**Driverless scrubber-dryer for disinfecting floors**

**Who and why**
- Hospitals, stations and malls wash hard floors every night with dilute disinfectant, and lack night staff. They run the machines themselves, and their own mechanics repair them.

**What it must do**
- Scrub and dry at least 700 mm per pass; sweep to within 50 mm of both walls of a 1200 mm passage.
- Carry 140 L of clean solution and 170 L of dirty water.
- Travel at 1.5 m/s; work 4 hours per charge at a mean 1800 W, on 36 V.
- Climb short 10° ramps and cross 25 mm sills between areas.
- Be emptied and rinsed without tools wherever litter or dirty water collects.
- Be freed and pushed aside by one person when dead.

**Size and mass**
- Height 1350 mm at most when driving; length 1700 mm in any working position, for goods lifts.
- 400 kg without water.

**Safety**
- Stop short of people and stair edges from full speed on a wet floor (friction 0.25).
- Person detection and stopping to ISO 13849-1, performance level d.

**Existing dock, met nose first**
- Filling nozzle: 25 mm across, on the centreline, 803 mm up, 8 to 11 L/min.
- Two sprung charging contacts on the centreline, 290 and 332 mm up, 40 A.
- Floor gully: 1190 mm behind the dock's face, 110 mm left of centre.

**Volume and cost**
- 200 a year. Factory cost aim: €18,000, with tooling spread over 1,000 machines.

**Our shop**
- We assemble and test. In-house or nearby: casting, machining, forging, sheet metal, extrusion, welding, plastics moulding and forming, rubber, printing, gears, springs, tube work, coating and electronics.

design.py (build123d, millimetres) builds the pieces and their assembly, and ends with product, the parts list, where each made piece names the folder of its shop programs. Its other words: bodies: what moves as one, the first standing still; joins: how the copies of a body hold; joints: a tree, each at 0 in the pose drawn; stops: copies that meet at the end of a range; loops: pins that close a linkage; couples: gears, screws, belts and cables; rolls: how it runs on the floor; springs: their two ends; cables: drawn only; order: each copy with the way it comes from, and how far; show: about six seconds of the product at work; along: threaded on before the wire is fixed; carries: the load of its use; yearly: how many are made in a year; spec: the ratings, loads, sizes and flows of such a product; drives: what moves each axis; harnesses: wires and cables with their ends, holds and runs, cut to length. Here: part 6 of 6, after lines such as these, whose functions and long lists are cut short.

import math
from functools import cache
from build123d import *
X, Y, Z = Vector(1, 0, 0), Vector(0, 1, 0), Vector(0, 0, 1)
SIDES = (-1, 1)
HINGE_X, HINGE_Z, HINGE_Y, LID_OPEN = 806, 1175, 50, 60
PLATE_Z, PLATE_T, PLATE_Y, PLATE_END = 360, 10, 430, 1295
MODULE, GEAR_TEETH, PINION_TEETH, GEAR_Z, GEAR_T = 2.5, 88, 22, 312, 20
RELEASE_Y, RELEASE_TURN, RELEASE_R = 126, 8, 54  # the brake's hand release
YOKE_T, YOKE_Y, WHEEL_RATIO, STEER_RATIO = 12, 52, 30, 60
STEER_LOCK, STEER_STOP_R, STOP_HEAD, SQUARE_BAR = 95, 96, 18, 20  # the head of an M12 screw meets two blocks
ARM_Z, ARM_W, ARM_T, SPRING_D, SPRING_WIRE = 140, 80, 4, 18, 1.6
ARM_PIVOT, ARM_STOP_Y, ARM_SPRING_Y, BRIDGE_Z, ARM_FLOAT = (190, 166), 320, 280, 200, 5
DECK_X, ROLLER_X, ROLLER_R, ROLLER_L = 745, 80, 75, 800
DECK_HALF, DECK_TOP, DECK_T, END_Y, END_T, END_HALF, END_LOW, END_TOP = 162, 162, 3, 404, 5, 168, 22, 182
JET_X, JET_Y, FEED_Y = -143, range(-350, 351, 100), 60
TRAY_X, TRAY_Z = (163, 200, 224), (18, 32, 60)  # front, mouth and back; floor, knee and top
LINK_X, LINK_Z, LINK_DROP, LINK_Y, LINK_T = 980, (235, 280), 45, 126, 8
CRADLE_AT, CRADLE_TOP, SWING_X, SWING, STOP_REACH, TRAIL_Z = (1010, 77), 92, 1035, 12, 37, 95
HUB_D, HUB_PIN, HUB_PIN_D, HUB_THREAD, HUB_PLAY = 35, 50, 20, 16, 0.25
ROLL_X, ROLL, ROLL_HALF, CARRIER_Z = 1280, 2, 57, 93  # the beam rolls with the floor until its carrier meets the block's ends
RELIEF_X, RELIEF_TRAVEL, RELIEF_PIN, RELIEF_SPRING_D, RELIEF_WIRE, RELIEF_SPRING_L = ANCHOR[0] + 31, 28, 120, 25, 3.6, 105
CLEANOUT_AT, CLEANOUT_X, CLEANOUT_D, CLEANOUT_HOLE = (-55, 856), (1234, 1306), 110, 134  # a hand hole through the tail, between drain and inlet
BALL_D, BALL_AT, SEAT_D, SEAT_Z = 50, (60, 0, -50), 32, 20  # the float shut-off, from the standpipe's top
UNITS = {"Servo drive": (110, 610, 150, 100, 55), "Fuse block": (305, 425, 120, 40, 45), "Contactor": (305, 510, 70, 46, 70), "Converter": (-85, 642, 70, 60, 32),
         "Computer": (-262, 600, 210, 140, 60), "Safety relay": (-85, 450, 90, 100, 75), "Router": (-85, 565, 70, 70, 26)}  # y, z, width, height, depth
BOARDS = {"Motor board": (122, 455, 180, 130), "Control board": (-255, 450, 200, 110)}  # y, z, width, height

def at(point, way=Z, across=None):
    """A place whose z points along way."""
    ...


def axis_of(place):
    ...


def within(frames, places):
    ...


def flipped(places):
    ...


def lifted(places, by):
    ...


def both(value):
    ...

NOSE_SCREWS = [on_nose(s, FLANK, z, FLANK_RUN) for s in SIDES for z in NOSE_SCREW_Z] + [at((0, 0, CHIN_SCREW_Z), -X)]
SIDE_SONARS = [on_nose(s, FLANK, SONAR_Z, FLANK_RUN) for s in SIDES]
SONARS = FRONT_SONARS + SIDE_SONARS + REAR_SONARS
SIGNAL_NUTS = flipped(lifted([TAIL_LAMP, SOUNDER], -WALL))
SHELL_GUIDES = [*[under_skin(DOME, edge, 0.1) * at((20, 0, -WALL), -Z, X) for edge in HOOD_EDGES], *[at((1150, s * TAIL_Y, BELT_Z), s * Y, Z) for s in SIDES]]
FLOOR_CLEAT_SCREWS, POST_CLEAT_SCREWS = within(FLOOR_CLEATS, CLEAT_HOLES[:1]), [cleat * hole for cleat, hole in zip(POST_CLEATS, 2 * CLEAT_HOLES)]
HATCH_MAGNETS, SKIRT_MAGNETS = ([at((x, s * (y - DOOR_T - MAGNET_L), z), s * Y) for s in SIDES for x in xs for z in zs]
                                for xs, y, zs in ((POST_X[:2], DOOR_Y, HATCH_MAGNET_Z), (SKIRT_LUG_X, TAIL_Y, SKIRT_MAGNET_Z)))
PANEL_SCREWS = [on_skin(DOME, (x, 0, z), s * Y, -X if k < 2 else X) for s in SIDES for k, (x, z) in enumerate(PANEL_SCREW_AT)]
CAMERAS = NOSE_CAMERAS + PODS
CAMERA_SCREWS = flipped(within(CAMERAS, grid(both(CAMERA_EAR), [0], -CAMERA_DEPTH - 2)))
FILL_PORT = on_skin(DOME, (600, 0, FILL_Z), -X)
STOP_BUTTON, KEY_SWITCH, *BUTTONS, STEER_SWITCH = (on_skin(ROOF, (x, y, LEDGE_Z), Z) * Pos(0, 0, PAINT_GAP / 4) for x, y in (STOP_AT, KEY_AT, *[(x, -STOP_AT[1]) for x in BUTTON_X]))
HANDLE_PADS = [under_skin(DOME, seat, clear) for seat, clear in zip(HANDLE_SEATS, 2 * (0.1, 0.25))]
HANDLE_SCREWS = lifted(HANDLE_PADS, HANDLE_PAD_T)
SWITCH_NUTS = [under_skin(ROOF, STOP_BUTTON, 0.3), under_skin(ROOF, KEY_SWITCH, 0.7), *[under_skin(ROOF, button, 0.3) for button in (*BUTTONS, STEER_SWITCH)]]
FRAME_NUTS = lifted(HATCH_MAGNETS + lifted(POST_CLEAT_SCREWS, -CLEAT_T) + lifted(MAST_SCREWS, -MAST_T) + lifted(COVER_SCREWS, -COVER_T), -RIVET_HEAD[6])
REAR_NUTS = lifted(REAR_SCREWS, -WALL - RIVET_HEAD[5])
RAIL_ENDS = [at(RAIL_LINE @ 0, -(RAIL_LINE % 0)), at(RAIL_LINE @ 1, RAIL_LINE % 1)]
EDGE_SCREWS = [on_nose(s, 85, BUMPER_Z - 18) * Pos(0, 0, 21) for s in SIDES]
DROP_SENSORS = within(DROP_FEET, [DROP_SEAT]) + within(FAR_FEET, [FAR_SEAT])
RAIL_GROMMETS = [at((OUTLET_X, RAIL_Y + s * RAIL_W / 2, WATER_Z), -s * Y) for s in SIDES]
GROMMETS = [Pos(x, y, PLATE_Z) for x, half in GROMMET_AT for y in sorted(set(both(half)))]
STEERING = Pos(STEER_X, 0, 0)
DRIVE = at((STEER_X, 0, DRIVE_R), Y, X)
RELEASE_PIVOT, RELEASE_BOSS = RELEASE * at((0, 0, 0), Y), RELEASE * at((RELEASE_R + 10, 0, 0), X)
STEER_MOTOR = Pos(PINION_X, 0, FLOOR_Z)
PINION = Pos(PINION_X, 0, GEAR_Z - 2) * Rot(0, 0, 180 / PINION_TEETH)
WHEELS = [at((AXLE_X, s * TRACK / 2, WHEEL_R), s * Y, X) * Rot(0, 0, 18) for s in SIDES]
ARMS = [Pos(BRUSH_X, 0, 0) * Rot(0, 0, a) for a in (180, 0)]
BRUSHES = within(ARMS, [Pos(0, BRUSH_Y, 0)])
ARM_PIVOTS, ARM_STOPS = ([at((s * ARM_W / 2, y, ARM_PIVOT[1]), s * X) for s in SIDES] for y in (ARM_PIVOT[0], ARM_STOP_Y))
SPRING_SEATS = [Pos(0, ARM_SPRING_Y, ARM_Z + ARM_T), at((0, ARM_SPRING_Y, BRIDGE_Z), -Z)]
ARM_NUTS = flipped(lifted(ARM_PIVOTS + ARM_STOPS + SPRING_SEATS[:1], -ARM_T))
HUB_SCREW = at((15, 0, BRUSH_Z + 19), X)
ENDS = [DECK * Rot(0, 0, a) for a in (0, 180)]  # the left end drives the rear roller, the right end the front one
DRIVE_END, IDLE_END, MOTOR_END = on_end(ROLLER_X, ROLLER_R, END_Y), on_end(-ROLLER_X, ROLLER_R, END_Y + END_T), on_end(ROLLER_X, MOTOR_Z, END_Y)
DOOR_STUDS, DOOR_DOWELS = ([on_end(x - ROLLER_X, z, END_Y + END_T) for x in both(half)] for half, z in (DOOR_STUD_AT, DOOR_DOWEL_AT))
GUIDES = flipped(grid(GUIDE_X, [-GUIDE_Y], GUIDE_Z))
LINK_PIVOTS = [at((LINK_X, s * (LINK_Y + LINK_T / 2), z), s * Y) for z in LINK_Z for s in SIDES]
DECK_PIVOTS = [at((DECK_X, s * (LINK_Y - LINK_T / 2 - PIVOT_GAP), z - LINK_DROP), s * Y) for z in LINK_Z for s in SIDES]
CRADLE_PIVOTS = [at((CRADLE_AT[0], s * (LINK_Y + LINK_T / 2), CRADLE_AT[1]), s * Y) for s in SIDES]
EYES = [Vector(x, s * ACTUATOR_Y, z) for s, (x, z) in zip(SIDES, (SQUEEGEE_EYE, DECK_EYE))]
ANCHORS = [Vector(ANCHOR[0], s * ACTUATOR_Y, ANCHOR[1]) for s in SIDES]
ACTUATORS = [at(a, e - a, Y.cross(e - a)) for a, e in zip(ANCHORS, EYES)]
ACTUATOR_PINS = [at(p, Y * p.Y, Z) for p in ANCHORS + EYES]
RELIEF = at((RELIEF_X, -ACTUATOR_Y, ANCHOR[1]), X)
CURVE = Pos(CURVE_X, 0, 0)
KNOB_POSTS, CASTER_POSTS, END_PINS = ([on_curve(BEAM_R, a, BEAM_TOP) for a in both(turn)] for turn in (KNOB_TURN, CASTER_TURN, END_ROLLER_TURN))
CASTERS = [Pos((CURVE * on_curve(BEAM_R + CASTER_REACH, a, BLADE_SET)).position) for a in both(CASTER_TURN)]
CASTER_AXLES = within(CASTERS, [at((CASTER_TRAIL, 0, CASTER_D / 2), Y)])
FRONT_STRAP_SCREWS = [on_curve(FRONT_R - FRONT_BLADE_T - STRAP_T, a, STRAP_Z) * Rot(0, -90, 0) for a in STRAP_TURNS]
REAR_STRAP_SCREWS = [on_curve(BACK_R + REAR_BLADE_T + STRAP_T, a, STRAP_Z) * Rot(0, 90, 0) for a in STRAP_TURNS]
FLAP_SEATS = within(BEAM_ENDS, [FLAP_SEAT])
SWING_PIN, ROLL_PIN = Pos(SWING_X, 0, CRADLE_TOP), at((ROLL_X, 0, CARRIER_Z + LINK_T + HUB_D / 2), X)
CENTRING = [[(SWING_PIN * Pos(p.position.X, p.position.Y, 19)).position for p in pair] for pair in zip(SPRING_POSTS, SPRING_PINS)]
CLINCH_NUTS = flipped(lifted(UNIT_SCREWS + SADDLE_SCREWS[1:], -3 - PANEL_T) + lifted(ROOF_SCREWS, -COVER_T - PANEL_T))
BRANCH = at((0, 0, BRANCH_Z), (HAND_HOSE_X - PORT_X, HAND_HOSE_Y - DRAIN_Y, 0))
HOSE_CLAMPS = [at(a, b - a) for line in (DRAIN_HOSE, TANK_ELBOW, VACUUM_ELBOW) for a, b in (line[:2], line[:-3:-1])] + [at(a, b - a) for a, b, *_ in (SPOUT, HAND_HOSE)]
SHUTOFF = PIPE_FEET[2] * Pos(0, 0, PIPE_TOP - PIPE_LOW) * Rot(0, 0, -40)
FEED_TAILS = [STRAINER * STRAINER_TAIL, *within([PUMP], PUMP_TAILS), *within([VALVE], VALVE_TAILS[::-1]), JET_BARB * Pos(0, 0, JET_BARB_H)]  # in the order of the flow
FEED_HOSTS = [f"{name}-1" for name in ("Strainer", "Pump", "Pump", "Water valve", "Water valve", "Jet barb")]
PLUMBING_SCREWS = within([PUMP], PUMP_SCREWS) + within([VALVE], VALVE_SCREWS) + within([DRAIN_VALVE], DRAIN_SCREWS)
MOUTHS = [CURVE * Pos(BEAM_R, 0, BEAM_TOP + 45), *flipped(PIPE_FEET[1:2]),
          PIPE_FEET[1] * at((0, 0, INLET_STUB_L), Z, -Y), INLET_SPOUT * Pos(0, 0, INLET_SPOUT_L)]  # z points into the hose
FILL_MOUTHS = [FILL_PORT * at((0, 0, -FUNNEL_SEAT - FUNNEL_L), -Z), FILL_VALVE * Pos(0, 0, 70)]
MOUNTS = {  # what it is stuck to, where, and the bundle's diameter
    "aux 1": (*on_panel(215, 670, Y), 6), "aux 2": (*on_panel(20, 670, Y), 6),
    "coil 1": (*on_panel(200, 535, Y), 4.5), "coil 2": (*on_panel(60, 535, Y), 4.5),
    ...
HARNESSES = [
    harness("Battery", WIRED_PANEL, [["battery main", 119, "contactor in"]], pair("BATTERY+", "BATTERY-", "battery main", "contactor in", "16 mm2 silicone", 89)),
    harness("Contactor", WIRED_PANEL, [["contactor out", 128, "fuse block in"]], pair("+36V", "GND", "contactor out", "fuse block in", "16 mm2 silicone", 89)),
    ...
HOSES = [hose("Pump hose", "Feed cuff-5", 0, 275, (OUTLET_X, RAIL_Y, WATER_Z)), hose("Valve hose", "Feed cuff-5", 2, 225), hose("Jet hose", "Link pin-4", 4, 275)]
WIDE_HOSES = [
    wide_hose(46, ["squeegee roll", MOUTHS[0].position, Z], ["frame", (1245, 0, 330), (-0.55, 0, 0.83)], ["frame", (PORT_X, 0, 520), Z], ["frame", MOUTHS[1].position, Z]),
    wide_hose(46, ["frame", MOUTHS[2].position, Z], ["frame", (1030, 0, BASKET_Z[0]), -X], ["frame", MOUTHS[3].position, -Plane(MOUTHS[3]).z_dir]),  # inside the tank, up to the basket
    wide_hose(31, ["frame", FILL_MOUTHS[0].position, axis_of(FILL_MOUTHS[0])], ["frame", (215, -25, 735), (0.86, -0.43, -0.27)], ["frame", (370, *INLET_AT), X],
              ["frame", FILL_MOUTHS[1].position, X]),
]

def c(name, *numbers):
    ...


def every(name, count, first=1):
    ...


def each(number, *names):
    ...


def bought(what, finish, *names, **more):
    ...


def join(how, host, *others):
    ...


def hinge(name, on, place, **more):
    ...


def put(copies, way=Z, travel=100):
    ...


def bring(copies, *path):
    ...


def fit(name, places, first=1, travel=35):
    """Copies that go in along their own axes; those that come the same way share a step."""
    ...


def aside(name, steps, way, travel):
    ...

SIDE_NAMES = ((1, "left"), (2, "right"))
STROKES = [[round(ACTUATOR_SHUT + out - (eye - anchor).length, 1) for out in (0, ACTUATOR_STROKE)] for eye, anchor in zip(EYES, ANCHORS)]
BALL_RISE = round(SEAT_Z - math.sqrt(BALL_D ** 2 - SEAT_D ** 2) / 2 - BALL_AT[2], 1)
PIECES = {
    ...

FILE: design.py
    **bought("ISO2338 6x14", "stainless steel", "Door dowel"),
    **bought("ISO4026 M8x40", "stainless steel", "Lid stud"),
    **bought("ISO4026 M8x8", "stainless steel", "Jet plug"),
    **bought("ORING 25x3", "black rubber", "Funnel ring", material="rubber EPDM"),
    **bought("CLINCH M4", "zinc steel", "Unit nut"),
    **bought("ORING 48x2", "black rubber", "Cap ring", material="rubber NBR"),
    **bought("DIN6799 5", "stainless steel", "Actuator clip"),
    **bought("ISO4026 M6x10", "stainless steel", "Hub set screw"),
    **bought("ISO7089 M6", "stainless steel", "Shell washer"),
    **bought("ISO7089 M6", "brass", "Contact washer"),
    **bought("ISO7089 M16", "zinc steel", "Wheel washer"),
    **bought("ISO7040 M20", "zinc steel", "Axle nut"),
    **bought("ISO7040 M16", "zinc steel", "Wheel nut"),
    **bought("ISO7040 M6", "zinc steel", "Vacuum nut"),
    **bought("ISO4032 M8", "stainless steel", "Arm nut", "Guide nut", "End roller nut"),
    **bought("ISO4032 M6", "brass", "Contact nut"),
    **bought("ISO4035 M8", "stainless steel", "Caster nut"),
    **bought("ISO4762 M12x20", "stainless steel", "Swing stop", "Steering dog"),
    **bought("ISO4762 M10x25", "zinc steel", "Bumper bolt"),
    **bought("ISO4762 M8x50", "zinc steel", "Yoke bolt"),
    **bought("ISO4762 M8x30", "zinc steel", "Slew bolt"),
    **bought("ISO4762 M8x25", "zinc steel", "Drive bolt", "Wheel bolt"),
    **bought("ISO4762 M8x20", "zinc steel", "Battery bolt"),
    **bought("ISO4762 M8x12", "stainless steel", "Spring seat screw"),
    **bought("ISO4762 M6x25", "zinc steel", "Mast screw"),
    **bought("ISO4762 M6x20", "zinc steel", "Steering screw", "Post screw", "Bay wall screw"),
    **bought("ISO4762 M6x12", "zinc steel", "Panel bolt"),
    **bought("ISO4762 M6x10", "stainless steel", "Cleat screw"),
    **bought("ISO4762 M5x12", "stainless steel", "Brush motor screw", "Plumbing screw", "Pedestal screw"),
    **bought("ISO4762 M4x10", "stainless steel", "Lidar screw"),
    **bought("ISO7380 M6x20", "stainless steel", "Handle screw"),
    **bought("ISO7380 M6x16", "stainless steel", "Roller motor screw"),
    **bought("ISO7380 M6x14", "stainless steel", "Hinge screw"),
    **bought("ISO7380 M6x12", "stainless steel", "Pinion screw", "End screw", "Ledge screw"),
    **bought("ISO7380 M6x10", "stainless steel", "Flap screw"),
    **bought("ISO7380 M5x10", "blackened steel", "Guard screw"),
    **bought("ISO7380 M5x20", "stainless steel", "Rear screw"),
    **bought("ISO7380 M5x12", "stainless steel", "Housing screw", "Pinion guard screw", "Tail screw"),
    **bought("ISO7380 M5x10", "stainless steel", "Nose screw"),
    **bought("ISO7380 M5x12", "blackened steel", "Skirt screw"),
    **bought("ISO7380 M4x25", "stainless steel", "Edge screw"),
    **bought("ISO7380 M4x10", "stainless steel", "Strap screw"),
    **bought("ISO7380 M4x8", "stainless steel", "Unit screw", "Inertial unit screw", "Low lidar screw", "Saddle screw", "Bay roof screw"),
    **bought("ISO7380 M3x6", "stainless steel", "Board screw"),
    **bought("TAPPING 4.2x13", "stainless steel", "Side panel screw", "Contact screw"),
    **bought("TAPPING 2.2x6.5", "stainless steel", "Camera screw"),
}

BODIES = {
    "frame": [],
    "steering": [*each(1, "Slewing ring inner", "Steering gear", "Steering dog", "Yoke top", "Yoke leg", "Yoke grommet",
                       "Wheel gearbox", "Traction stator", "Traction brake", "Release sensor", "Traction encoder", "Tie saddle", "Saddle screw"),
                 *every("Yoke rib", 2), *every("Yoke bolt", 6), *every("Drive bolt", 6)],
    "pinion": each(1, "Steering shaft", "Steering pinion", "Pinion key", "Pinion washer", "Pinion screw"),
    "traction": [*each(1, "Wheel flange", "Drive rim", "Drive tyre"), *every("Wheel bolt", 5)],
    "traction rotor": c("Traction rotor"),
    "steering rotor": c("Steering rotor"),
    "brake release": each(1, "Release stirrup", "Release handle"),
    "rock shaft": [*c("Rock shaft"), *every("Lift arm", 2), *every("Deck lever", 2), *c("Hanger pin", 3, 4), *c("Link bush", 3, 4)],
    "deck": [*each(1, "Deck hood", "Jet bar", "Jet barb", "Debris chute", "Chute end", "Chute stop", "Tray magnet", "Debris tray", "Tray front"),
             "Jet plug-1", "Feed cuff-6", *every("Spindle bearing outer", 8), *every("Housing screw", 12), *every("Skirt strap", 6),
             *[copy for name in ("End plate", "Deck lug", "Roller motor", "Belt", "Idler door", "Bearing cap", "Guide tab", "Belt guard", "Guard rim", "Guard floor", "Tray end", "Tray peg") for copy in every(name, 2)],
             *[copy for name in ("Bearing housing", "Shaft seal", "Guide pin", "Guide nut", "Link pin", "Door dowel", "Door stud", "Door knob", "Deck skirt", "Skirt spacer", "Skirt nut")
               for copy in every(name, 4)],
             *[copy for name in ("Roller motor screw", "Guard spacer", "Guard screw", "Skirt screw") for copy in every(name, 8)]],
    "cradle": [*each(1, "Cradle bar", "Swing pin", "Swing stop"), *every("Cradle lever", 2), *c("Hanger pin", 5, 6), *every("Spring post", 2), *every("Centring spring", 2)],
    "squeegee swing": [*each(1, "Swing hub", "Trailing arm", "Roll block"), *every("Swing bush", 2), *every("Spring peg", 2), "Swing pin-2"],
    "squeegee roll": [*each(1, "Beam carrier", "Beam top", "Beam front", "Beam back", "Suction stub", "Hose cuff", "Front blade", "Rear blade", "Front strap", "Rear strap"),
                      *[copy for name in ("Beam end", "End flap", "Flap washer", "Flap screw", "Beam knob", "End roller pin", "End roller nut",
                                          "Caster bracket", "Caster stem", "Caster nut", "Caster knob") for copy in every(name, 2)],
                      "Swing hub-2", *c("Swing bush", 3, 4), *every("Beam post", 4), *every("Strap screw", 16)],
    "squeegee relief": [*each(1, "Relief block", "Relief pin", "Actuator pin", "Actuator clip"), *every("Actuator lug", 2)],
    "float": c("Float ball"),
    "lid": each(1, "Lid", "Lid pad", "Hinge leaf"),
    **{f"guide roller {k}": c("Guide roller", k) for k in range(1, 5)},
}
JOINTS = [
    hinge("steering", "frame", STEERING * Pos(0, 0, PLATE_Z - 14), range=both(STEER_LOCK)),  # the drive keeps within 90 degrees
    hinge("pinion", "frame", STEER_MOTOR),
    hinge("steering rotor", "frame", STEER_MOTOR),
    hinge("traction", "steering", DRIVE),
    hinge("traction rotor", "steering", DRIVE),
    hinge("brake release", "steering", DRIVE * RELEASE_PIVOT, range=[0, RELEASE_TURN], holds_by=["Traction brake-1", "Release stirrup-1"]),
    hinge("rock shaft", "frame", at((LINK_X, 0, LINK_Z[1]), Y)),
    hinge("deck", "rock shaft", at((DECK_X, 0, LINK_Z[1] - LINK_DROP), Y)),
    hinge("cradle", "frame", at((CRADLE_AT[0], 0, CRADLE_AT[1]), Y)),
    hinge("squeegee swing", "cradle", SWING_PIN * Pos(0, 0, 25), range=both(SWING)),
    hinge("squeegee roll", "squeegee swing", ROLL_PIN * Pos(0, 0, HUB_PIN / 2), range=both(ROLL), after={"squeegee lift": STROKES[0][1]}),
    hinge("squeegee relief", "frame", RELIEF, type="slide", range=[0, RELIEF_TRAVEL], after={"squeegee lift": STROKES[0][1]}),
    hinge("float", "frame", SHUTOFF * Pos(BALL_AT), type="slide", range=[0, BALL_RISE], holds_by="load"),
    hinge("lid", "frame", at((HINGE_X, 0, HINGE_Z), Y), range=[0, LID_OPEN], holds_by=["Hinge base-1", "Hinge leaf-1"]),
    *[hinge(f"guide roller {k}", "deck", place) for k, place in enumerate(within(ENDS, lifted(GUIDES, 28)), 1)],
]
LOOPS = []
COUPLES = [{"follows": "pinion", "drive": "steering", "ratio": -GEAR_TEETH / PINION_TEETH, "between": ["Steering pinion-1", "Steering gear-1"]},
           {"follows": "steering rotor", "drive": "pinion", "ratio": STEER_RATIO, "between": ["Steering rotor-1", "Steering shaft-1"], "unit": True},
           {"follows": "traction rotor", "drive": "traction", "ratio": WHEEL_RATIO, "between": ["Traction rotor-1", "Wheel flange-1"], "unit": True}]
DRIVES = [{"joint": "steering", "by": ["Steering motor-1", "Steering shaft-1"], "rated": 110, "peak": 220, "speed": 75},
          {"joint": "traction", "by": ["Traction stator-1", "Traction rotor-1"], "rated": 75, "peak": 190, "speed": 690, "brake": True}]
SPRINGS = [{"copy": "Relief spring-1", "from": ["frame", RELIEF.position + X * RELIEF_SPRING_L], "to": ["squeegee relief", RELIEF.position]}]
STOPS = [{"joint": "squeegee swing", "at": a, "between": ["Trailing arm-1", "Swing stop-1"]} for a in both(SWING)]
STOPS += [{"joint": "steering", "at": a, "between": ["Steering dog-1", f"Steering stop-{k}"]} for k, a in enumerate(both(STEER_LOCK), 1)]
STOPS += [{"joint": "squeegee roll", "at": a, "between": ["Beam carrier-1", "Roll block-1"]} for a in both(ROLL)]
STOPS += [{"joint": "squeegee relief", "at": a, "between": each(1, *pair)} for a, *pair in ((0, "Relief pin", "Relief seat"), (RELIEF_TRAVEL, "Relief block", "Relief stop"))]
STOPS += [{"joint": "float", "at": a, "between": ["Float ball-1", "Float shutoff-1"]} for a in (0, BALL_RISE)]
for (k, side), tool, lever in zip(SIDE_NAMES, ("squeegee", "deck"), ("cradle", "rock shaft")):
    i, other, roller = k - 1, 3 - k, ("rear roller", "front roller")[k - 1]
    BODIES |= {
        f"{side} wheel": [*each(k, "Wheel hub", "Tyre", "Outer spacer", "Wheel circlip", "Hub cap", "Cap ring"), *every("Wheel bearing outer", 2, 2 * k - 1)],
        f"{side} brush arm": [*each(k, "Brush arm", "Brush motor"), *every("Arm pin", 4, 4 * k - 3), *every("Arm nut", 5, 5 * k - 4),
                              *every("Brush motor screw", 4, 4 * k - 3), *c("Spring seat screw", 2 * k - 1)],
        f"{side} brush": [*each(k, "Brush shaft", "Brush hub", "Hub set screw", "Side brush"), *every("Brush knob", 3, 3 * k - 2)],
        f"{side} link": each(k, "Lower link", "Hanger pin", "Link bush"),
        roller: [*each(k, "Roller brush", "Drive spindle", "Pulley spacer", "Large pulley"), *c("Idler spindle", other), *c("Drive pin", 2 * k - 1, 2 * other), *c("Pulley key", 2 * k - 1),
                 *c("Spindle bearing inner", 4 * k - 3, 4 * k - 2, 4 * other - 1, 4 * other), *each(3 * k - 2, "End washer", "End screw"), *each(3 * other, "End washer", "End screw")],
        f"{roller} motor": [*each(k, "Roller motor shaft", "Small pulley"), *c("Pulley key", 2 * k), *each(3 * k - 1, "End washer", "End screw")],
        f"{tool} actuator": c("Lift actuator", k),
        f"{tool} lift": [*c("Actuator rod", k), *each(k + 2, "Actuator pin", "Actuator clip")],
        f"{side} end roller": c("End roller", k),
        f"{side} caster swivel": c("Caster fork", k),
        f"{side} caster": c("Caster wheel", k),
    }
    JOINTS += [
        hinge(f"{side} wheel", "frame", at(WHEELS[i].position, Y)),
        hinge(f"{side} brush arm", "frame", ARMS[i] * at((0, *ARM_PIVOT), X), range=both(ARM_FLOAT)),
        hinge(f"{side} brush", f"{side} brush arm", BRUSHES[i] * Pos(0, 0, ARM_Z + 15)),
        hinge(f"{side} link", "frame", at(LINK_PIVOTS[i].position, Y)),
        hinge(roller, "deck", ENDS[i] * DRIVE_END),
        hinge(f"{roller} motor", "deck", ENDS[i] * MOTOR_END),
        hinge(f"{tool} actuator", ("squeegee relief", "frame")[i], at(ANCHORS[i], Y)),
        hinge(f"{tool} lift", f"{tool} actuator", ACTUATORS[i], type="slide", range=STROKES[i], **({"after": {"squeegee relief": 0}}, {})[i]),
        hinge(f"{side} end roller", "squeegee roll", CURVE * END_PINS[i] * Pos(0, 0, 20)),
        hinge(f"{side} caster swivel", "squeegee roll", CASTERS[i] * Pos(0, 0, 58)),
        hinge(f"{side} caster", f"{side} caster swivel", CASTER_AXLES[i]),
    ]
    LOOPS += [{"between": [f"{side} link", "deck"], "at": DECK_PIVOTS[i].position, "axis": Y}, {"between": [f"{tool} lift", lever], "at": EYES[i], "axis": Y}]
    COUPLES += [{"follows": f"{roller} motor", "drive": roller, "between": each(k, "Small pulley", "Large pulley"), "belt": f"Belt-{k}"}]
    DRIVES += [{"joint": f"{side} brush", "by": each(k, "Brush motor", "Brush shaft"), "rated": 6, "peak": 12, "speed": 600},
               {"joint": roller, "by": each(k, "Roller motor", "Roller motor shaft"), "rated": 4.5, "peak": 9, "speed": 6000},
               {"joint": f"{tool} lift", "by": each(k, "Lift actuator", "Actuator rod"), "rated": 1500, "peak": 1500, "speed": 6, "brake": True}]  # its screw locks itself
    SPRINGS += [{"copy": f"Arm spring-{k}", "from": ["frame", (ARMS[i] * SPRING_SEATS[1]).position], "to": [f"{side} brush arm", (ARMS[i] * SPRING_SEATS[0]).position]},
                {"copy": f"Centring spring-{k}", "from": ["cradle", CENTRING[i][0]], "to": ["squeegee swing", CENTRING[i][1]]}]
    STOPS += [{"joint": f"{side} brush arm", "at": a, "between": [f"Arm pin-{4 * k}", f"Brush lug-{2 * k}"]} for a in both(ARM_FLOAT)]

# Steel and stainless are MIG and TIG welded, studs stud welded, polyethylene hot-gas welded; covers are bonded with acrylic adhesive.
# Every machine thread without a lock nut is set with medium threadlocker, but for those that carry current or are undone in service (knobs, blades, skirts, guards and covers), which are greased.
# Bushes and the nuts that are pressed or set are drawn at the size of their holes
JOINS = [
    *join("weld", "Main plate-1", *every("Chassis rail", 2), *every("Axle leg", 2), *every("Leg gusset", 2), *every("Link hanger", 2), *c("Actuator lug", 3, 4), *every("Brush lug", 4),
          *every("Door lug", 4), *every("Post", 6), *every("Battery slide", 2), *every("Steering stop", 2), *each(1, "Relief seat", "Relief stop", "Contact bracket")),
    *join("weld", "Relief block-1", *every("Actuator lug", 2)), *join("weld", "Relief seat-1", "Relief stop-1"),
    *join("weld", "Cross bar-1", "Front packer-1"), *join("weld", "Cross bar-2", "Rear packer-1"),
    *join("weld", "Axle tie-1", *every("Link hanger", 2)), *join("weld", "Front packer-1", *every("Tank peg", 2)), *join("weld", "Rear bar-2", *every("Tail lug", 2)),
    *join("press", "Main plate-1", "Slew dowel-1"),
    *join("weld", "Yoke top-1", "Yoke leg-1", *every("Yoke rib", 2)), *join("weld", "Yoke leg-1", *every("Yoke rib", 2)),
    *join("weld", "Deck hood-1", *every("End plate", 2), *every("Deck lug", 2), "Jet bar-1"), *join("weld", "Jet bar-1", "Jet barb-1", *every("End plate", 2)),
    *join("weld", "Debris chute-1", *each(1, "Deck hood", "Chute end", "Chute stop")), *join("glue", "Chute stop-1", "Tray magnet-1"), *join("magnet", "Tray magnet-1", "Tray end-2"),
    *join("weld", "Chute end-1", "Tray peg-1"), *join("weld", "Chute stop-1", "Tray peg-2"),
    *join("weld", "Debris tray-1", "Tray front-1", *every("Tray end", 2)), *join("weld", "Rock shaft-1", *every("Lift arm", 2), *every("Deck lever", 2)),
    *join("weld", "Cradle bar-1", *every("Cradle lever", 2)), *join("weld", "Trailing arm-1", "Swing hub-1", "Roll block-1"), *join("press", "Swing hub-1", *every("Swing bush", 2)),
    *join("weld", "Beam carrier-1", "Swing hub-2"), *join("press", "Swing hub-2", *c("Swing bush", 3, 4)),
    *join("weld", "Beam top-1", *each(1, "Beam front", "Beam back", "Suction stub"), *every("Beam end", 2), *every("Beam post", 4)),
    *join("weld", "Bumper plate-1", "Bumper rim-1", "Bumper rail-1", *every("Drop bracket", 3), *every("Far bracket", 2)), *join("press", "Bumper rail-1", *every("Rail plug", 2)), *join("glue", "Bumper rim-1", "Sensing edge-1"),
    *join("weld", "Mast plate-1", *every("Mast hoop", 2), "Lidar column-1"), *join("weld", "Lidar column-1", "Lidar plate-1"),
    *join("weld", "Clean tank-1", "Fill stub-1", "Outlet stub-1", "Overflow pipe-1", "Vacuum duct-1", "Hatch ring-1"),
    *join("weld", "Recovery tank-1", *each(1, "Standpipe", "Inlet stub", "Drain stub", "Tank neck", "Cleanout neck")), *join("press", "Tank neck-1", "Neck collar-1"),
    *join("weld", "Cleanout neck-1", "Hatch ring-2"), *join("weld", "Basket hanger-1", "Tank neck-1", "Inlet spout-1"),
    *join("weld", "Basket rest-1", "Tank neck-1"), *join("weld", "Basket-1", *every("Basket side", 2)),
    *[[side, seat, "rests"] for side in every("Basket side", 2) for seat in each(1, "Basket hanger", "Basket rest")],
    *join("press", "Clean tank-1", *c("Level switch", 1, 3)), *join("press", "Recovery tank-1", "Level switch-2", *every("Column bung", 6)),
    *join("press", "Outlet stub-1", "Strainer-1"), *join("press", "Fill stub-1", "Fill valve-1"),  # push-fit sockets, each with a grab ring and an O-ring
    *[[cuff, stub, "clamp"] for cuff, stub in zip(every("Hose cuff", 4) + every("Fill cuff", 2), each(1, "Suction stub", "Inlet stub", "Inlet stub", "Inlet spout", "Fill funnel", "Fill valve"))],
    *join("press", "Drain hose-1", "Drain valve-1", "Drain stub-1"), *join("press", "Tank elbow-1", "Standpipe-1", "Vacuum duct-1"),
    *join("press", "Vacuum elbow-1", "Vacuum duct-1", "Vacuum motor-1"), *join("clamp", "Standpipe-1", "Float shutoff-1"),
    *[[clamp, tube, "clamp"] for k, tube in enumerate(each(1, "Drain hose", "Tank elbow", "Vacuum elbow")) for clamp in every("Hose clamp", 2, 2 * k + 1)],
    *join("press", "Drain valve-1", "Drain spout-1", "Hand hose-1"), *join("clamp", "Drain spout-1", "Hose clamp-7"), *join("clamp", "Hand hose-1", "Hose clamp-8"),
    *join("press", "Hand hose-1", "Hose plug-1"), *[[cuff, tail, "clamp"] for cuff, tail in zip(every("Feed cuff", 6), FEED_HOSTS)],
    *[[f"Shaft seal-{k}", f"Bearing housing-{k}", "press"] for k in range(1, 5)],
    *join("rests", "Main plate-1", "Clean tank-1"), *[["Recovery tank-1", seat, "rests"] for seat in each(1, "Clean tank", "Front packer", "Rear packer")],
    *join("press", "Tank lid-1", "Tank gasket-1"),
    *join("glue", "Battery door-1", "Key clip-1"), *join("press", "Key clip-1", "Nose key-1"),
    *[[door, magnet, "magnet"] for k, side in SIDE_NAMES for door, name in ((f"Battery door-{k}", "Hatch magnet"), (f"{side.title()} deck door-1", "Door magnet"))
      for magnet in every(name, 4, 4 * k - 3)],
    *[[nut, tube, "crimp"] for nut, tube in zip(every("Frame nut", len(FRAME_NUTS)) + every("Rear nut", 6),
                                                c("Post", 1, 1, 3, 3, 2, 2, 4, 4, 3, 5, 4, 6) + c("Top rail", 1, 1, 1, 2, 2, 2) + c("Post", 1, 1, 2, 2) + c("Rear bar", 1, 1, 1, 2, 2, 2))],
    *join("press", "Electronics panel-1", *every("Unit nut", len(CLINCH_NUTS))),
    *join("glue", "Nose cover-1", *each(1, "Light diffuser", "LED strip", "Lidar pocket", "Dock receiver"), *every("Sonar", 4), *every("Sonar hood", 2)),
    *[[f"Tie mount-{k}", host, "glue"] for k, (host, *_) in enumerate(MOUNTS.values(), 1)],
    *join("glue", "Rear cover-1", *c("Sonar", 5, 6)), *join("glue", "Hood-1", *every("Shell guide", 2)), *join("glue", "Tail shell-1", "Hose clip-1", *every("Handle pad", 4)),
    *join("glue", "Left side cover-1", "Shell guide-3", *c("Cleat", 1, 2, 3, 7, 8)), *join("glue", "Right side cover-1", "Shell guide-4", *c("Cleat", 4, 5, 6, 9, 10)),
    *join("glue", "Hood-1", "Nose bezel-1", "Lid seal-1", *c("Panel tab", 1, 2, 5, 6)), *join("glue", "Tail shell-1", *c("Panel tab", 3, 4, 7, 8)),
    *join("glue", "Nose bezel-1", "Fill flap-1", "Fill funnel-1"), *join("glue", "Roof cap-1", "Pedestal-1"), *join("glue", "Lid pad-1", "Lid-1", "Hinge leaf-1"),
    *join("glue", "Left side panel-1", "Left pod-1", "Blister-1"), *join("glue", "Right side panel-1", "Right pod-1", "Blister-2"),
]
for k in (1, 2):
    JOINS += [
        *join("weld", f"Top rail-{k}", *c("Post", k, k + 2, k + 4), *every("Cross bar", 2)), *join("weld", f"Rear bar-{k}", *c("Post", 5, 6)),
        *join("weld", f"Post-{k}", *every("Nose bracket", 2, 2 * k - 1)), *join("weld", f"Cross bar-{k}", *every("Tank stop", 2, 2 * k - 1)),
        *join("weld", f"Leg gusset-{k}", *each(k, "Axle leg", "Chassis rail")), *join("weld", f"Chassis rail-{k}", f"Link hanger-{k}"),
        *join("weld", f"Spring bridge-{k}", *every("Brush lug", 2, 2 * k - 1)), *join("weld", f"Mast foot-{k}", *every("Mast hoop", 2)),
        *join("weld", f"Belt guard-{k}", f"Guard rim-{k}", f"Guard floor-{k}", *every("Skirt nut", 2, 2 * k - 1)),
        *join("weld", f"End plate-{k}", *every("Door stud", 2, 2 * k - 1)), *join("press", f"End plate-{k}", *every("Door dowel", 2, 2 * k - 1)), *join("press", f"Idler door-{k}", f"Bearing cap-{k}"),
        *join("weld", f"Idler door-{k}", f"Guide tab-{k}"), *join("weld", f"Beam post-{k + 2}", f"Caster bracket-{k}"),
        *join("weld", f"Contact bar-{k}", *every("Contact stud", 2, 2 * k - 1)),
        *join("press", f"Link hanger-{k}", *c("Hanger bush", k, k + 2, k + 4)), *join("press", f"Lower link-{k}", f"Link bush-{k}"), *join("press", f"Lift arm-{k}", f"Link bush-{k + 2}"),
        *[[f"Arm bush-{j}", f"Brush lug-{j}", "press"] for j in (2 * k - 1, 2 * k)],
        *join("press", f"Drive spindle-{k}", f"Drive pin-{2 * k - 1}"), *join("press", f"Idler spindle-{k}", f"Drive pin-{2 * k}"),
        *join("glue", f"Wheel hub-{k}", f"Tyre-{k}"), *join("press", f"Wheel hub-{k}", f"Hub cap-{k}", *every("Wheel bearing outer", 2, 2 * k - 1)),
    ]

def spindle_steps(k, idle, way):
    j = 2 * k - 1 + idle
    return [put(f"Bearing housing-{j}"), *[put(each(b, "Spindle bearing inner", "Spindle bearing outer"), way, 30) for b in (2 * j - 1, 2 * j)],
            put(f"Shaft seal-{j}", -way, 20), put(f"{'Idler' if idle else 'Drive'} spindle-{k}", -way, 60), put(f"Drive pin-{j}", X, 50)]


def deck_end_steps(k, way):
    return [put(every("Door dowel", 2, 2 * k - 1), way, 20), *aside(f"drive spindle {k}", spindle_steps(k, False, way), -way, 60), put(every("Housing screw", 3, 6 * k - 5), way, 20),
            put(each(k, "Roller motor", "Roller motor shaft"), -way, 40), put(every("Roller motor screw", 4, 4 * k - 3), way, 25),
            put(f"Pulley spacer-{k}", way, 35), put(every("Pulley key", 2, 2 * k - 1), Z.cross(way), 8), put(each(k, "Large pulley", "Small pulley"), way, 35), put(f"Belt-{k}", way, 25),
            put(every("End washer", 2, 3 * k - 2), way, 10), put(every("End screw", 2, 3 * k - 2), way, 20)]


def skirt_steps(j, strap, way):
    return [put(f"Deck skirt-{j}", way, 20), put(f"Skirt strap-{strap}", way, 20), put(every("Skirt screw", 2, 2 * j - 1), way, 20)]


def roller_steps(k, way):
    door = [put(f"Idler door-{k}"), put(f"Guide tab-{k}", way), *aside(f"idler {k}", spindle_steps(k, True, way), -way, 30), put(every("Housing screw", 3, 6 * k - 2), way, 20),
            put(f"End washer-{3 * k}", way, 10), put(f"End screw-{3 * k}", way, 20), put(f"Bearing cap-{k}", way, 20),
            put(every("Guide roller", 2, 2 * k - 1), way, 40), put(every("Guide pin", 2, 2 * k - 1), -Z, 80), put(every("Guide nut", 2, 2 * k - 1), Z, 20),
            put(every("Skirt spacer", 2, 2 * k - 1), way, 20), put(f"Skirt strap-{3 * k - 2}", way, 20), *skirt_steps(2 * k - 1, 3 * k - 1, way)]
    guard = [put(f"Belt guard-{k}"), put([f"Guard rim-{k}", *every("Skirt nut", 2, 2 * k - 1)], -way), put(f"Guard floor-{k}", -way)]
    return [put(every("Guard spacer", 4, 4 * k - 3), way, 20), *aside(f"guard {k}", guard, way, 40), put(every("Guard screw", 4, 4 * k - 3), way, 20), *skirt_steps(2 * k, 3 * k, way),
            put(f"Roller brush-{3 - k}", way, 850), *aside(f"idler door {k}", door, way, 80), put(every("Door knob", 2, 2 * k - 1), way, 20)]


def side_steps(k, way):
    wheel = [put(f"Wheel hub-{k}"), put(f"Tyre-{k}", way), put(each(2 * k - 1, "Wheel bearing inner", "Wheel bearing outer"), way), put(each(k, "Inner spacer", "Outer spacer"), way),
             put(each(2 * k, "Wheel bearing inner", "Wheel bearing outer"), way), put(f"Wheel circlip-{k}", way, 30)]
    arm = [put(f"Brush arm-{k}"), put(f"Spring seat screw-{2 * k - 1}"), put(f"Arm nut-{5 * k}", -Z),
           put(each(k, "Brush motor", "Brush shaft")), put(every("Brush motor screw", 4, 4 * k - 3), -Z, 20),
           put(f"Brush hub-{k}", -Z), *fit("Hub set screw", [BRUSHES[k - 1] * HUB_SCREW], k), put(f"Side brush-{k}", -Z), put(every("Brush knob", 3, 3 * k - 2), -Z), put(f"Arm spring-{k}")]
    return [put(f"Stub axle-{k}", way), put(f"Axle nut-{k}", -way, 40), *aside(f"wheel {k}", wheel, way, 100), *[put(copy, way, 40) for copy in each(k, "Wheel washer", "Wheel nut")],
            *aside(f"hub cap {k}", [put(f"Hub cap-{k}"), put(f"Cap ring-{k}", -way, 10)], way, 40),
            put(f"Spring seat screw-{2 * k}", -Z, 20), *aside(f"brush arm {k}", arm, -Z, 200), *fit("Arm pin", within([ARMS[k - 1]], ARM_PIVOTS + ARM_STOPS), 4 * k - 3),
            *[bring(f"Arm nut-{j}", axis_of(ARMS[k - 1] * place) * 14, Z * 165, way * 320) for j, place in enumerate(ARM_NUTS[:4], 5 * k - 4)]]


def with_clamps(name, first, count=2):
    return {"group": name.lower(), "steps": [put(f"{name}-1"), *fit("Hose clamp", flipped(HOSE_CLAMPS[first - 1:][:count]), first)]}


def mount_steps(*hosts):
    return [put(f"Tie mount-{k}", axis_of(place), 20) for k, (host, place, _) in enumerate(MOUNTS.values(), 1) if host in hosts]


def camera_steps(k):
    return [*fit("Camera", flipped([CAMERAS[k - 1]]), k), *fit("Camera screw", CAMERA_SCREWS[2 * k - 2:2 * k], 2 * k - 1)]


ORDER = [
    # frame
    put("Main plate-1"), put(every("Chassis rail", 2) + every("Axle leg", 2) + c("Actuator lug", 3, 4) + every("Brush lug", 4) + every("Door lug", 4), -Z),
    put(every("Leg gusset", 2) + every("Link hanger", 2) + every("Spring bridge", 2), -Z, 270), put([*each(1, "Axle tie", "Relief seat", "Contact bracket"), *every("Steering stop", 2)], -Z, 300),
    put("Relief stop-1", -Z, 60),
    put(every("Post", 6) + every("Battery slide", 2)), put(every("Top rail", 2)), put(every("Cross bar", 2)), put(each(1, "Front packer", "Rear packer")), put(every("Tank stop", 4) + every("Tank peg", 2)),
    put(every("Rear bar", 2), X), put(every("Tail lug", 2)), put(every("Nose bracket", 4), -X),
    *fit("Hanger bush", flipped(LINK_PIVOTS + CRADLE_PIVOTS)), *fit("Arm bush", flipped(within(ARMS, ARM_PIVOTS)), travel=15), put(every("Grommet", len(GROMMETS))),
    *fit("Rail grommet", flipped(RAIL_GROMMETS), travel=15),
    *fit("Frame nut", FRAME_NUTS), *fit("Rear nut", REAR_NUTS), *fit("Hatch magnet", HATCH_MAGNETS), *fit("Door magnet", SKIRT_MAGNETS), *mount_steps("Main plate-1", "Rear bar-1"),
    # steered drive
    *aside("steered drive", [
        put("Yoke top-1"), put("Yoke leg-1", -Z), put(every("Yoke rib", 2), -Y), put("Yoke grommet-1"), put("Tie saddle-1", -Z, 20), put("Saddle screw-1", -Z, 20),
        put("Steering gear-1"), put("Steering dog-1"), put(each(1, "Slewing ring inner", "Slewing ring outer")), put(every("Yoke bolt", 6), -Z, 60),
        put(each(1, "Wheel gearbox", "Wheel flange", "Traction stator", "Traction rotor", "Traction brake", "Release stirrup", "Release sensor", "Traction encoder"), -Y, 150), put(every("Drive bolt", 6), Y, 30),
        *fit("Release handle", [DRIVE * RELEASE_BOSS], travel=15), put(each(1, "Drive rim", "Drive tyre"), -Y), put(every("Wheel bolt", 5), -Y, 30)], -Z, 200),
    put("Slew dowel-1", Z, 30), put(every("Slew bolt", 6), Z, 40),
    put(each(1, "Steering motor", "Steering rotor", "Steering shaft")), put(every("Steering screw", 4), Z, 30), put("Pinion key-1", Plane(PINION).x_dir, 6),
    *[put(copy, -Z, 40) for copy in each(1, "Steering pinion", "Pinion washer", "Pinion screw")], put("Pinion guard-1", -Z, 70), put(every("Pinion guard screw", 2), -Z, 20),
    # lifts
    *aside("relief slide", [put("Relief block-1"), put("Actuator lug-1", -Y), put("Actuator lug-2", Y)], -Z, 60), put("Relief spring-1", -Z, 60), put("Relief pin-1", X, 150),
    put(each(1, "Pump", "Water valve"), -Z), put("Drain valve-1"), *fit("Plumbing screw", PLUMBING_SCREWS),
    *[put(each(k, "Lift actuator", "Actuator rod"), -Z, 150) for k in (1, 2)],
    *aside("rock shaft", [put("Rock shaft-1"), *[put(copy, Y) for copy in (*every("Deck lever", 2), "Lift arm-2")], put("Lift arm-1", -Y), *fit("Link bush", flipped(DECK_PIVOTS[2:]), 3)], -Z, 250),
    *aside("cradle", [
        put("Cradle bar-1"), put(every("Cradle lever", 2)), put("Swing stop-1"),
        *aside("trailing arm", [put("Trailing arm-1"), put(["Swing hub-1", "Roll block-1"]), put("Swing bush-1", -Z), put("Swing bush-2")], Z, 170),
        *aside("carrier", [put("Beam carrier-1"), put("Swing hub-2"), put("Swing bush-3", -X), put("Swing bush-4", X)], X, 40), put("Swing pin-2", X),
        put("Swing pin-1"), put(every("Centring spring", 2)), put(every("Spring post", 2) + every("Spring peg", 2))], -Z, 200),
    *fit("Actuator pin", flipped(ACTUATOR_PINS), travel=40), *[put(f"Actuator clip-{k}", -Plane(place).x_dir, 12) for k, place in enumerate(ACTUATOR_PINS, 1)],
    *[step for k, s in zip((1, 2), SIDES) for step in aside(f"link {k}", [put(f"Lower link-{k}"), put(f"Link bush-{k}", -s * Y)], -X, 100)],
    *fit("Hanger pin", LINK_PIVOTS + CRADLE_PIVOTS),
    # bumper, then each side's wheel and brush
    {"group": "bumper", "steps": [
        put("Bumper plate-1"), put("Bumper rim-1", -Z), put(["Bumper rail-1", *every("Drop bracket", 3), *every("Far bracket", 2)]), *fit("Rail plug", RAIL_ENDS), put("Sensing edge-1", -X, 300), *fit("Edge screw", EDGE_SCREWS),
        *fit("Drop sensor", DROP_SENSORS), put(every("Bumper post", 4)), put(every("Bumper bolt", 4) + every("Feeler buffer", 2), -Z), put(every("Feeler pin", 2), -Z),
        *mount_steps("Bumper plate-1")]}, bring("@bumper", Z * -40, X * -350),
    put(every("Bumper bolt", 4, 5), Z, 30), *side_steps(1, -Y), *side_steps(2, Y),
    # electrics, side covers, tanks and mast
    put("Battery-1", -Y, 850), put(every("Battery bolt", 4), Z, 30),
    {"group": "panel", "steps": [put("Electronics panel-1"), *fit("Unit nut", CLINCH_NUTS)]}, bring("@panel", Z * 15, Y * -850),
    put(every("Panel bolt", 4), Z, 20), *mount_steps("Electronics panel-1"), put("Tie saddle-2", -X, 20), put("Saddle screw-2", -X, 20),
    *[put(copies, -X, 20) for k, name in enumerate(BOARDS) for copies in (every("Board spacer", 6, 6 * k + 1), f"{name}-1", every("Board screw", 6, 6 * k + 1))],
    *[step for k, name in enumerate(UNITS) for step in (put(f"{name}-1", -X, 30), put(every("Unit screw", 2, 2 * k + 1), -X, UNITS[name][4] + 10))],
    put("Inertial unit-1"), put(every("Inertial unit screw", 2), Z, 20),
    put(every("Vacuum buffer", 3)), put("Vacuum motor-1"), *[put(nut, Z, 45) for nut in every("Vacuum nut", 3)], with_clamps("Drain hose", 1), put("@drain hose"),
    with_clamps("Drain spout", 7, 1), put("@drain spout", -Z, 60),
    *aside("left side cover", [put("Left side cover-1"), put(["Shell guide-3", *c("Cleat", 1, 2, 3, 7, 8)], Y)], -Y, 100),
    *aside("right side cover", [put("Right side cover-1"), put(["Shell guide-4", *c("Cleat", 4, 5, 6, 9, 10)], -Y)], Y, 100),
    bring(c("Cleat screw", 1, 2), Z * 60, Y * -100), bring(c("Cleat screw", 4, 5), Z * 60, Y * 100),
    *[bring(screw, axis_of(place) * 25, Y * (-place.position.Y / 3), Z * 450)
      for screw, place in zip(c("Cleat screw", 3, 6) + every("Post screw", 4), FLOOR_CLEAT_SCREWS[2:6:3] + POST_CLEAT_SCREWS)],
    *aside("contacts", [
        put("Contact block-1"), *[step for k in (1, 2) for step in aside(f"contact {k}", [put(f"Contact bar-{k}"), put(every("Contact stud", 2, 2 * k - 1), X)], -X, 40)],
        put(every("Contact washer", 4), X, 20), put(every("Contact nut", 4), X, 20), put(c("Contact nut", 5, 6), X, 20)], -X, 60),
    put(every("Contact screw", 2), X, 20), put("Nose spacer-1", -X, 20),
    *aside("clean tank", [put("Clean tank-1"), put(each(1, "Fill stub", "Vacuum duct"), -X, 500), put(each(1, "Outlet stub", "Overflow pipe"), -Z, 400), put("Hatch ring-1", X),
                          with_clamps("Vacuum elbow", 5), put("@vacuum elbow", X, 200), put(c("Level switch", 1, 3), X, 70)], Z, 450), put("Hatch cap-1", X, 40),
    *[bring(copy, X * -125, Z * 150) for copy in ("Fill valve-1", "Fill cuff-2")], with_clamps("Tank elbow", 3), bring("@tank elbow", X * -80, Z * 150),
    put("Strainer-1", -Z, 100), *fit("Feed cuff", FEED_TAILS[:5], travel=20), put("Bay roof-1", -X, 500), put(every("Bay roof screw", 4), Z, 20),
    *aside("recovery tank", [put("Recovery tank-1"), put(each(1, "Inlet stub", "Drain stub"), -Z), put("Tank neck-1"), put("Cleanout neck-1", X), put("Hatch ring-2", X),
                             put("Hose cuff-2", -Z), bring("Hose cuff-3", Z * 54, Y * (CLEANOUT_AT[0] + 4), X * 170),
                             {"group": "inlet", "steps": [put("Basket hanger-1"), put("Inlet spout-1", X), *fit("Hose cuff", MOUTHS[3:], 4)]}, bring("@inlet", X * -70, Z * 150),
                             put("Basket rest-1"), put("Standpipe-1", -Z, 300), put(each(1, "Float shutoff", "Float ball"), Z, 170),
                             put(["Level switch-2", *every("Column bung", 6), *every("Lid stud", 3)], Z, 120)], Z, 100),
    *aside("mast", [put(every("Mast foot", 2)), put(every("Mast hoop", 2)), *[put(copy) for copy in each(1, "Mast plate", "Lidar column", "Lidar plate")], *mount_steps("Mast plate-1")], Z, 350),
    put(every("Mast screw", 6), Z, 20), put(each(1, "Lidar base", "Lidar window", "Lidar cap")), put(every("Lidar screw", 4), Z, 20),
    # roller deck
    *aside("deck", [
        put("Deck hood-1"), put(["Jet bar-1", *every("Deck lug", 2)]), put("Jet barb-1"), put("End plate-1", -Y), put("End plate-2", Y), *fit("Door stud", within(ENDS, DOOR_STUDS)),
        put("Debris chute-1", X), *[step for k, name in enumerate(("Chute end", "Chute stop"), 1) for step in aside(name.lower(), [put(f"{name}-1"), put(f"Tray peg-{k}", -Y)], SIDES[k - 1] * Y, 20)],
        put("Tray magnet-1", -Z, 40), put("Jet plug-1", -Y, 20), put("Feed cuff-6"),
        *deck_end_steps(1, -Y), *deck_end_steps(2, Y), *roller_steps(1, -Y), *roller_steps(2, Y)], -Z, 200),
    *fit("Link pin", DECK_PIVOTS), {"group": "tray", "steps": [put("Debris tray-1"), put("Tray front-1", -X), put("Tray end-1", X), put("Tray end-2", Y)]},
    bring("@tray", Z * 2, Y * -13, Z * (-1 - TRAY_Z[0]), Y * -850),
    # rear cover and white shells; the hand hose is clamped on in the open bay, and its free end fed through the cover
    with_clamps("Hand hose", 8, 1), put("@hand hose", axis_of(BRANCH), 120),
    *aside("rear cover", [put("Rear cover-1"), put(c("Sonar", 5, 6), -X), put(each(1, "Tail lamp", "Sounder"), X), *fit("Switch nut", SIGNAL_NUTS, len(SWITCH_NUTS) + 1)], X, 60), put(every("Rear screw", 6), X, 20),
    *aside("hood", [put("Hood-1"), *aside("bezel", [put("Nose bezel-1"), *camera_steps(1), *camera_steps(2),
                                         *fit("Fill funnel", flipped([FILL_PORT])), *fit("Funnel ring", [FILL_PORT], travel=60), *fit("Fill flap", [FILL_PORT])], X, 150),
                    put(c("Panel tab", 1, 2), Y), put(c("Panel tab", 5, 6), -Y), put("Lid seal-1"), *fit("Shell guide", flipped(SHELL_GUIDES[:2])), *mount_steps("Hood-1")], Z, 700),
    bring("Fill cuff-1", axis_of(FILL_MOUTHS[0]) * 30, Z * -170, X * -200),  # the fill hose is clamped on through the open nose
    {"group": "tail", "steps": [put("Tail shell-1"), put(c("Panel tab", 3, 4), Y), put(c("Panel tab", 7, 8), -Y), put(each(1, "Left handle", "Right handle")), put("Hose clip-1", X),
                    *fit("Handle pad", HANDLE_PADS), *fit("Shell washer", HANDLE_SCREWS, 7), *fit("Handle screw", HANDLE_SCREWS)]}, bring("@tail", X * 26, Z * 700),
    put(every("Shell washer", 6), Z, 20), put(every("Ledge screw", 6), Z, 20), put(every("Tail screw", 2), X, 20),
    put("Hose plug-1"), put("Hatch cap-2", X, 40),
    *aside("basket", [put("Basket-1"), put("Basket side-1", -Y), put("Basket side-2", Y)], Z, 220),
    put("Neck collar-1", Z, 40), *aside("tank lid", [put("Tank lid-1"), put("Tank gasket-1", -Z), put("Tank knob-1")], Z, 40), put(every("Lid knob", 3), Z, 20),
    *aside("roof", [put("Roof cap-1"), put("Pedestal-1"), put(each(1, "Stop button body", "Stop button head"), axis_of(STOP_BUTTON)), *fit("Key switch", [KEY_SWITCH], travel=50),
                    *fit("Push button", BUTTONS, travel=50), *fit("Steer switch", [STEER_SWITCH]), *fit("Switch nut", SWITCH_NUTS), put("Stop button contacts-1", -axis_of(STOP_BUTTON), 20)], Z, 250),
    put(every("Pedestal screw", 2), Z, 40),
    *[step for k, side in SIDE_NAMES for way in [SIDES[k - 1] * Y] for step in aside(f"{side} side panel", [
        put(f"{side.title()} side panel-1"), put(f"Blister-{k}", way), *aside(f"{side} pod", [put(f"{side.title()} pod-1"), *camera_steps(k + 2)], way, 150)], way, 200)],
    *fit("Side panel screw", PANEL_SCREWS),
    put(each(1, "Hinge base", "Hinge leaf")), put(every("Hinge screw", 2), Z, 20), *aside("lid", [put("Lid-1"), put("Lid pad-1", -Z)], Z, 100),
    # nose and doors
    *aside("nose", [
        put("Nose cover-1"), put("Light diffuser-1", -X, 200), put("LED strip-1", X, 150), put("Dock receiver-1", X), *fit("Sonar", flipped(SONARS[:4])), *fit("Sonar hood", SIDE_SONARS),
        *mount_steps("Nose cover-1"), *aside("low lidar", [put("Lidar pocket-1"), put("Low lidar-1", -X), put(every("Low lidar screw", 2), -Z, 20)], X, 50)], -X, 300),
    *fit("Nose screw", NOSE_SCREWS),
    *[bring(copies, X * 50, Y * (s * 120)) for k, s in zip((1, 2), SIDES) for copies in (f"Bay wall-{k}", every("Bay wall screw", 2, 2 * k - 1))],
    *aside("left battery door", [put("Battery door-1"), put("Key clip-1", Y), put("Nose key-1", X)], -Y, 100), put("Left deck door-1", -Y), put(["Battery door-2", "Right deck door-1"], Y),
    # squeegee
    *aside("squeegee", [
        put("Beam top-1"), put(each(1, "Beam front", "Beam back"), -Z), put(every("Beam end", 2), -Z), put(["Suction stub-1", *every("Beam post", 4)]), put(every("Caster bracket", 2)),
        put("Front blade-1", -X), put("Front strap-1", -X), put("Rear blade-1", X), put("Rear strap-1", X), *fit("Strap screw", FRONT_STRAP_SCREWS + REAR_STRAP_SCREWS),
        *[step for name in ("End flap", "Flap washer", "Flap screw") for step in fit(name, FLAP_SEATS)],
        put(every("End roller", 2)), put(every("End roller pin", 2)), put(every("End roller nut", 2), -Z), put("Hose cuff-1"),
        *[step for k in (1, 2) for step in aside(f"caster {k}", [put(each(k, "Caster stem", "Caster fork", "Caster wheel")), put(f"Caster nut-{k}")], -Z, 100)], put(every("Caster knob", 2))], X, 250),
    put(every("Beam knob", 2), Z, 30),
]


def scrubbing(turn):
    return {"left brush": -turn, "right brush": turn, "front roller": -4 * turn, "rear roller": -4 * turn}


product = {
    "name": "Driverless floor scrubber-dryer",
    "yearly": 200,
    "pieces": PIECES,
    "bodies": BODIES,
    "joins": JOINS,
    "joints": JOINTS,
    "loops": LOOPS,
    "couples": COUPLES,
    "drives": DRIVES,
    "springs": SPRINGS,
    "stops": STOPS,
    "rolls": {"along": -X, "wheels": [["traction", "Drive tyre-1"], ["left wheel", "Tyre-1"], ["right wheel", "Tyre-2"]], "driven_by": "traction"},
    "harnesses": HARNESSES + HOSES,  # the rails, loads and inputs are listed above HARNESSES
    "cables": WIDE_HOSES,
    "order": ORDER,
    "carries": [{"on": ["Clean tank-1"], "newtons": 1400}, {"on": ["Recovery tank-1"], "newtons": 1700}],
    "spec": {"size": [None, None, 1350], "grams": 400000, "volts": 36, "watts": 1800, "run_hours": 4,  # the mean draw at work; with all drives at their rating it is 3400 W
             "flows": [{"of": "water", "bar": 1, "in": [DECK_X + JET_X, -FEED_Y, DECK_TOP + 38], "out": [DECK_X + JET_X, JET_Y[0], DECK_TOP + 1], "bore": 2}]},
    "show": [
        {"light": True, "seconds": 0.3},
        {"move": {"squeegee lift": STROKES[0][1], "squeegee relief": 0, "deck lift": STROKES[1][1], "steering": 90}, "seconds": 1.2},
        {"move": {"squeegee lift": 0, "squeegee relief": 0, "deck lift": 0, "steering": 0, **scrubbing(360)}, "seconds": 1.2},
        {"move": {"traction": -360, **scrubbing(1440)}, "seconds": 2, "steady": True},
        {"move": {"steering": -45, "squeegee swing": SWING, **scrubbing(1800)}, "seconds": 0.8},
        {"move": {"steering": 0, "squeegee swing": 0, **scrubbing(2160)}, "seconds": 0.8},
    ],
}
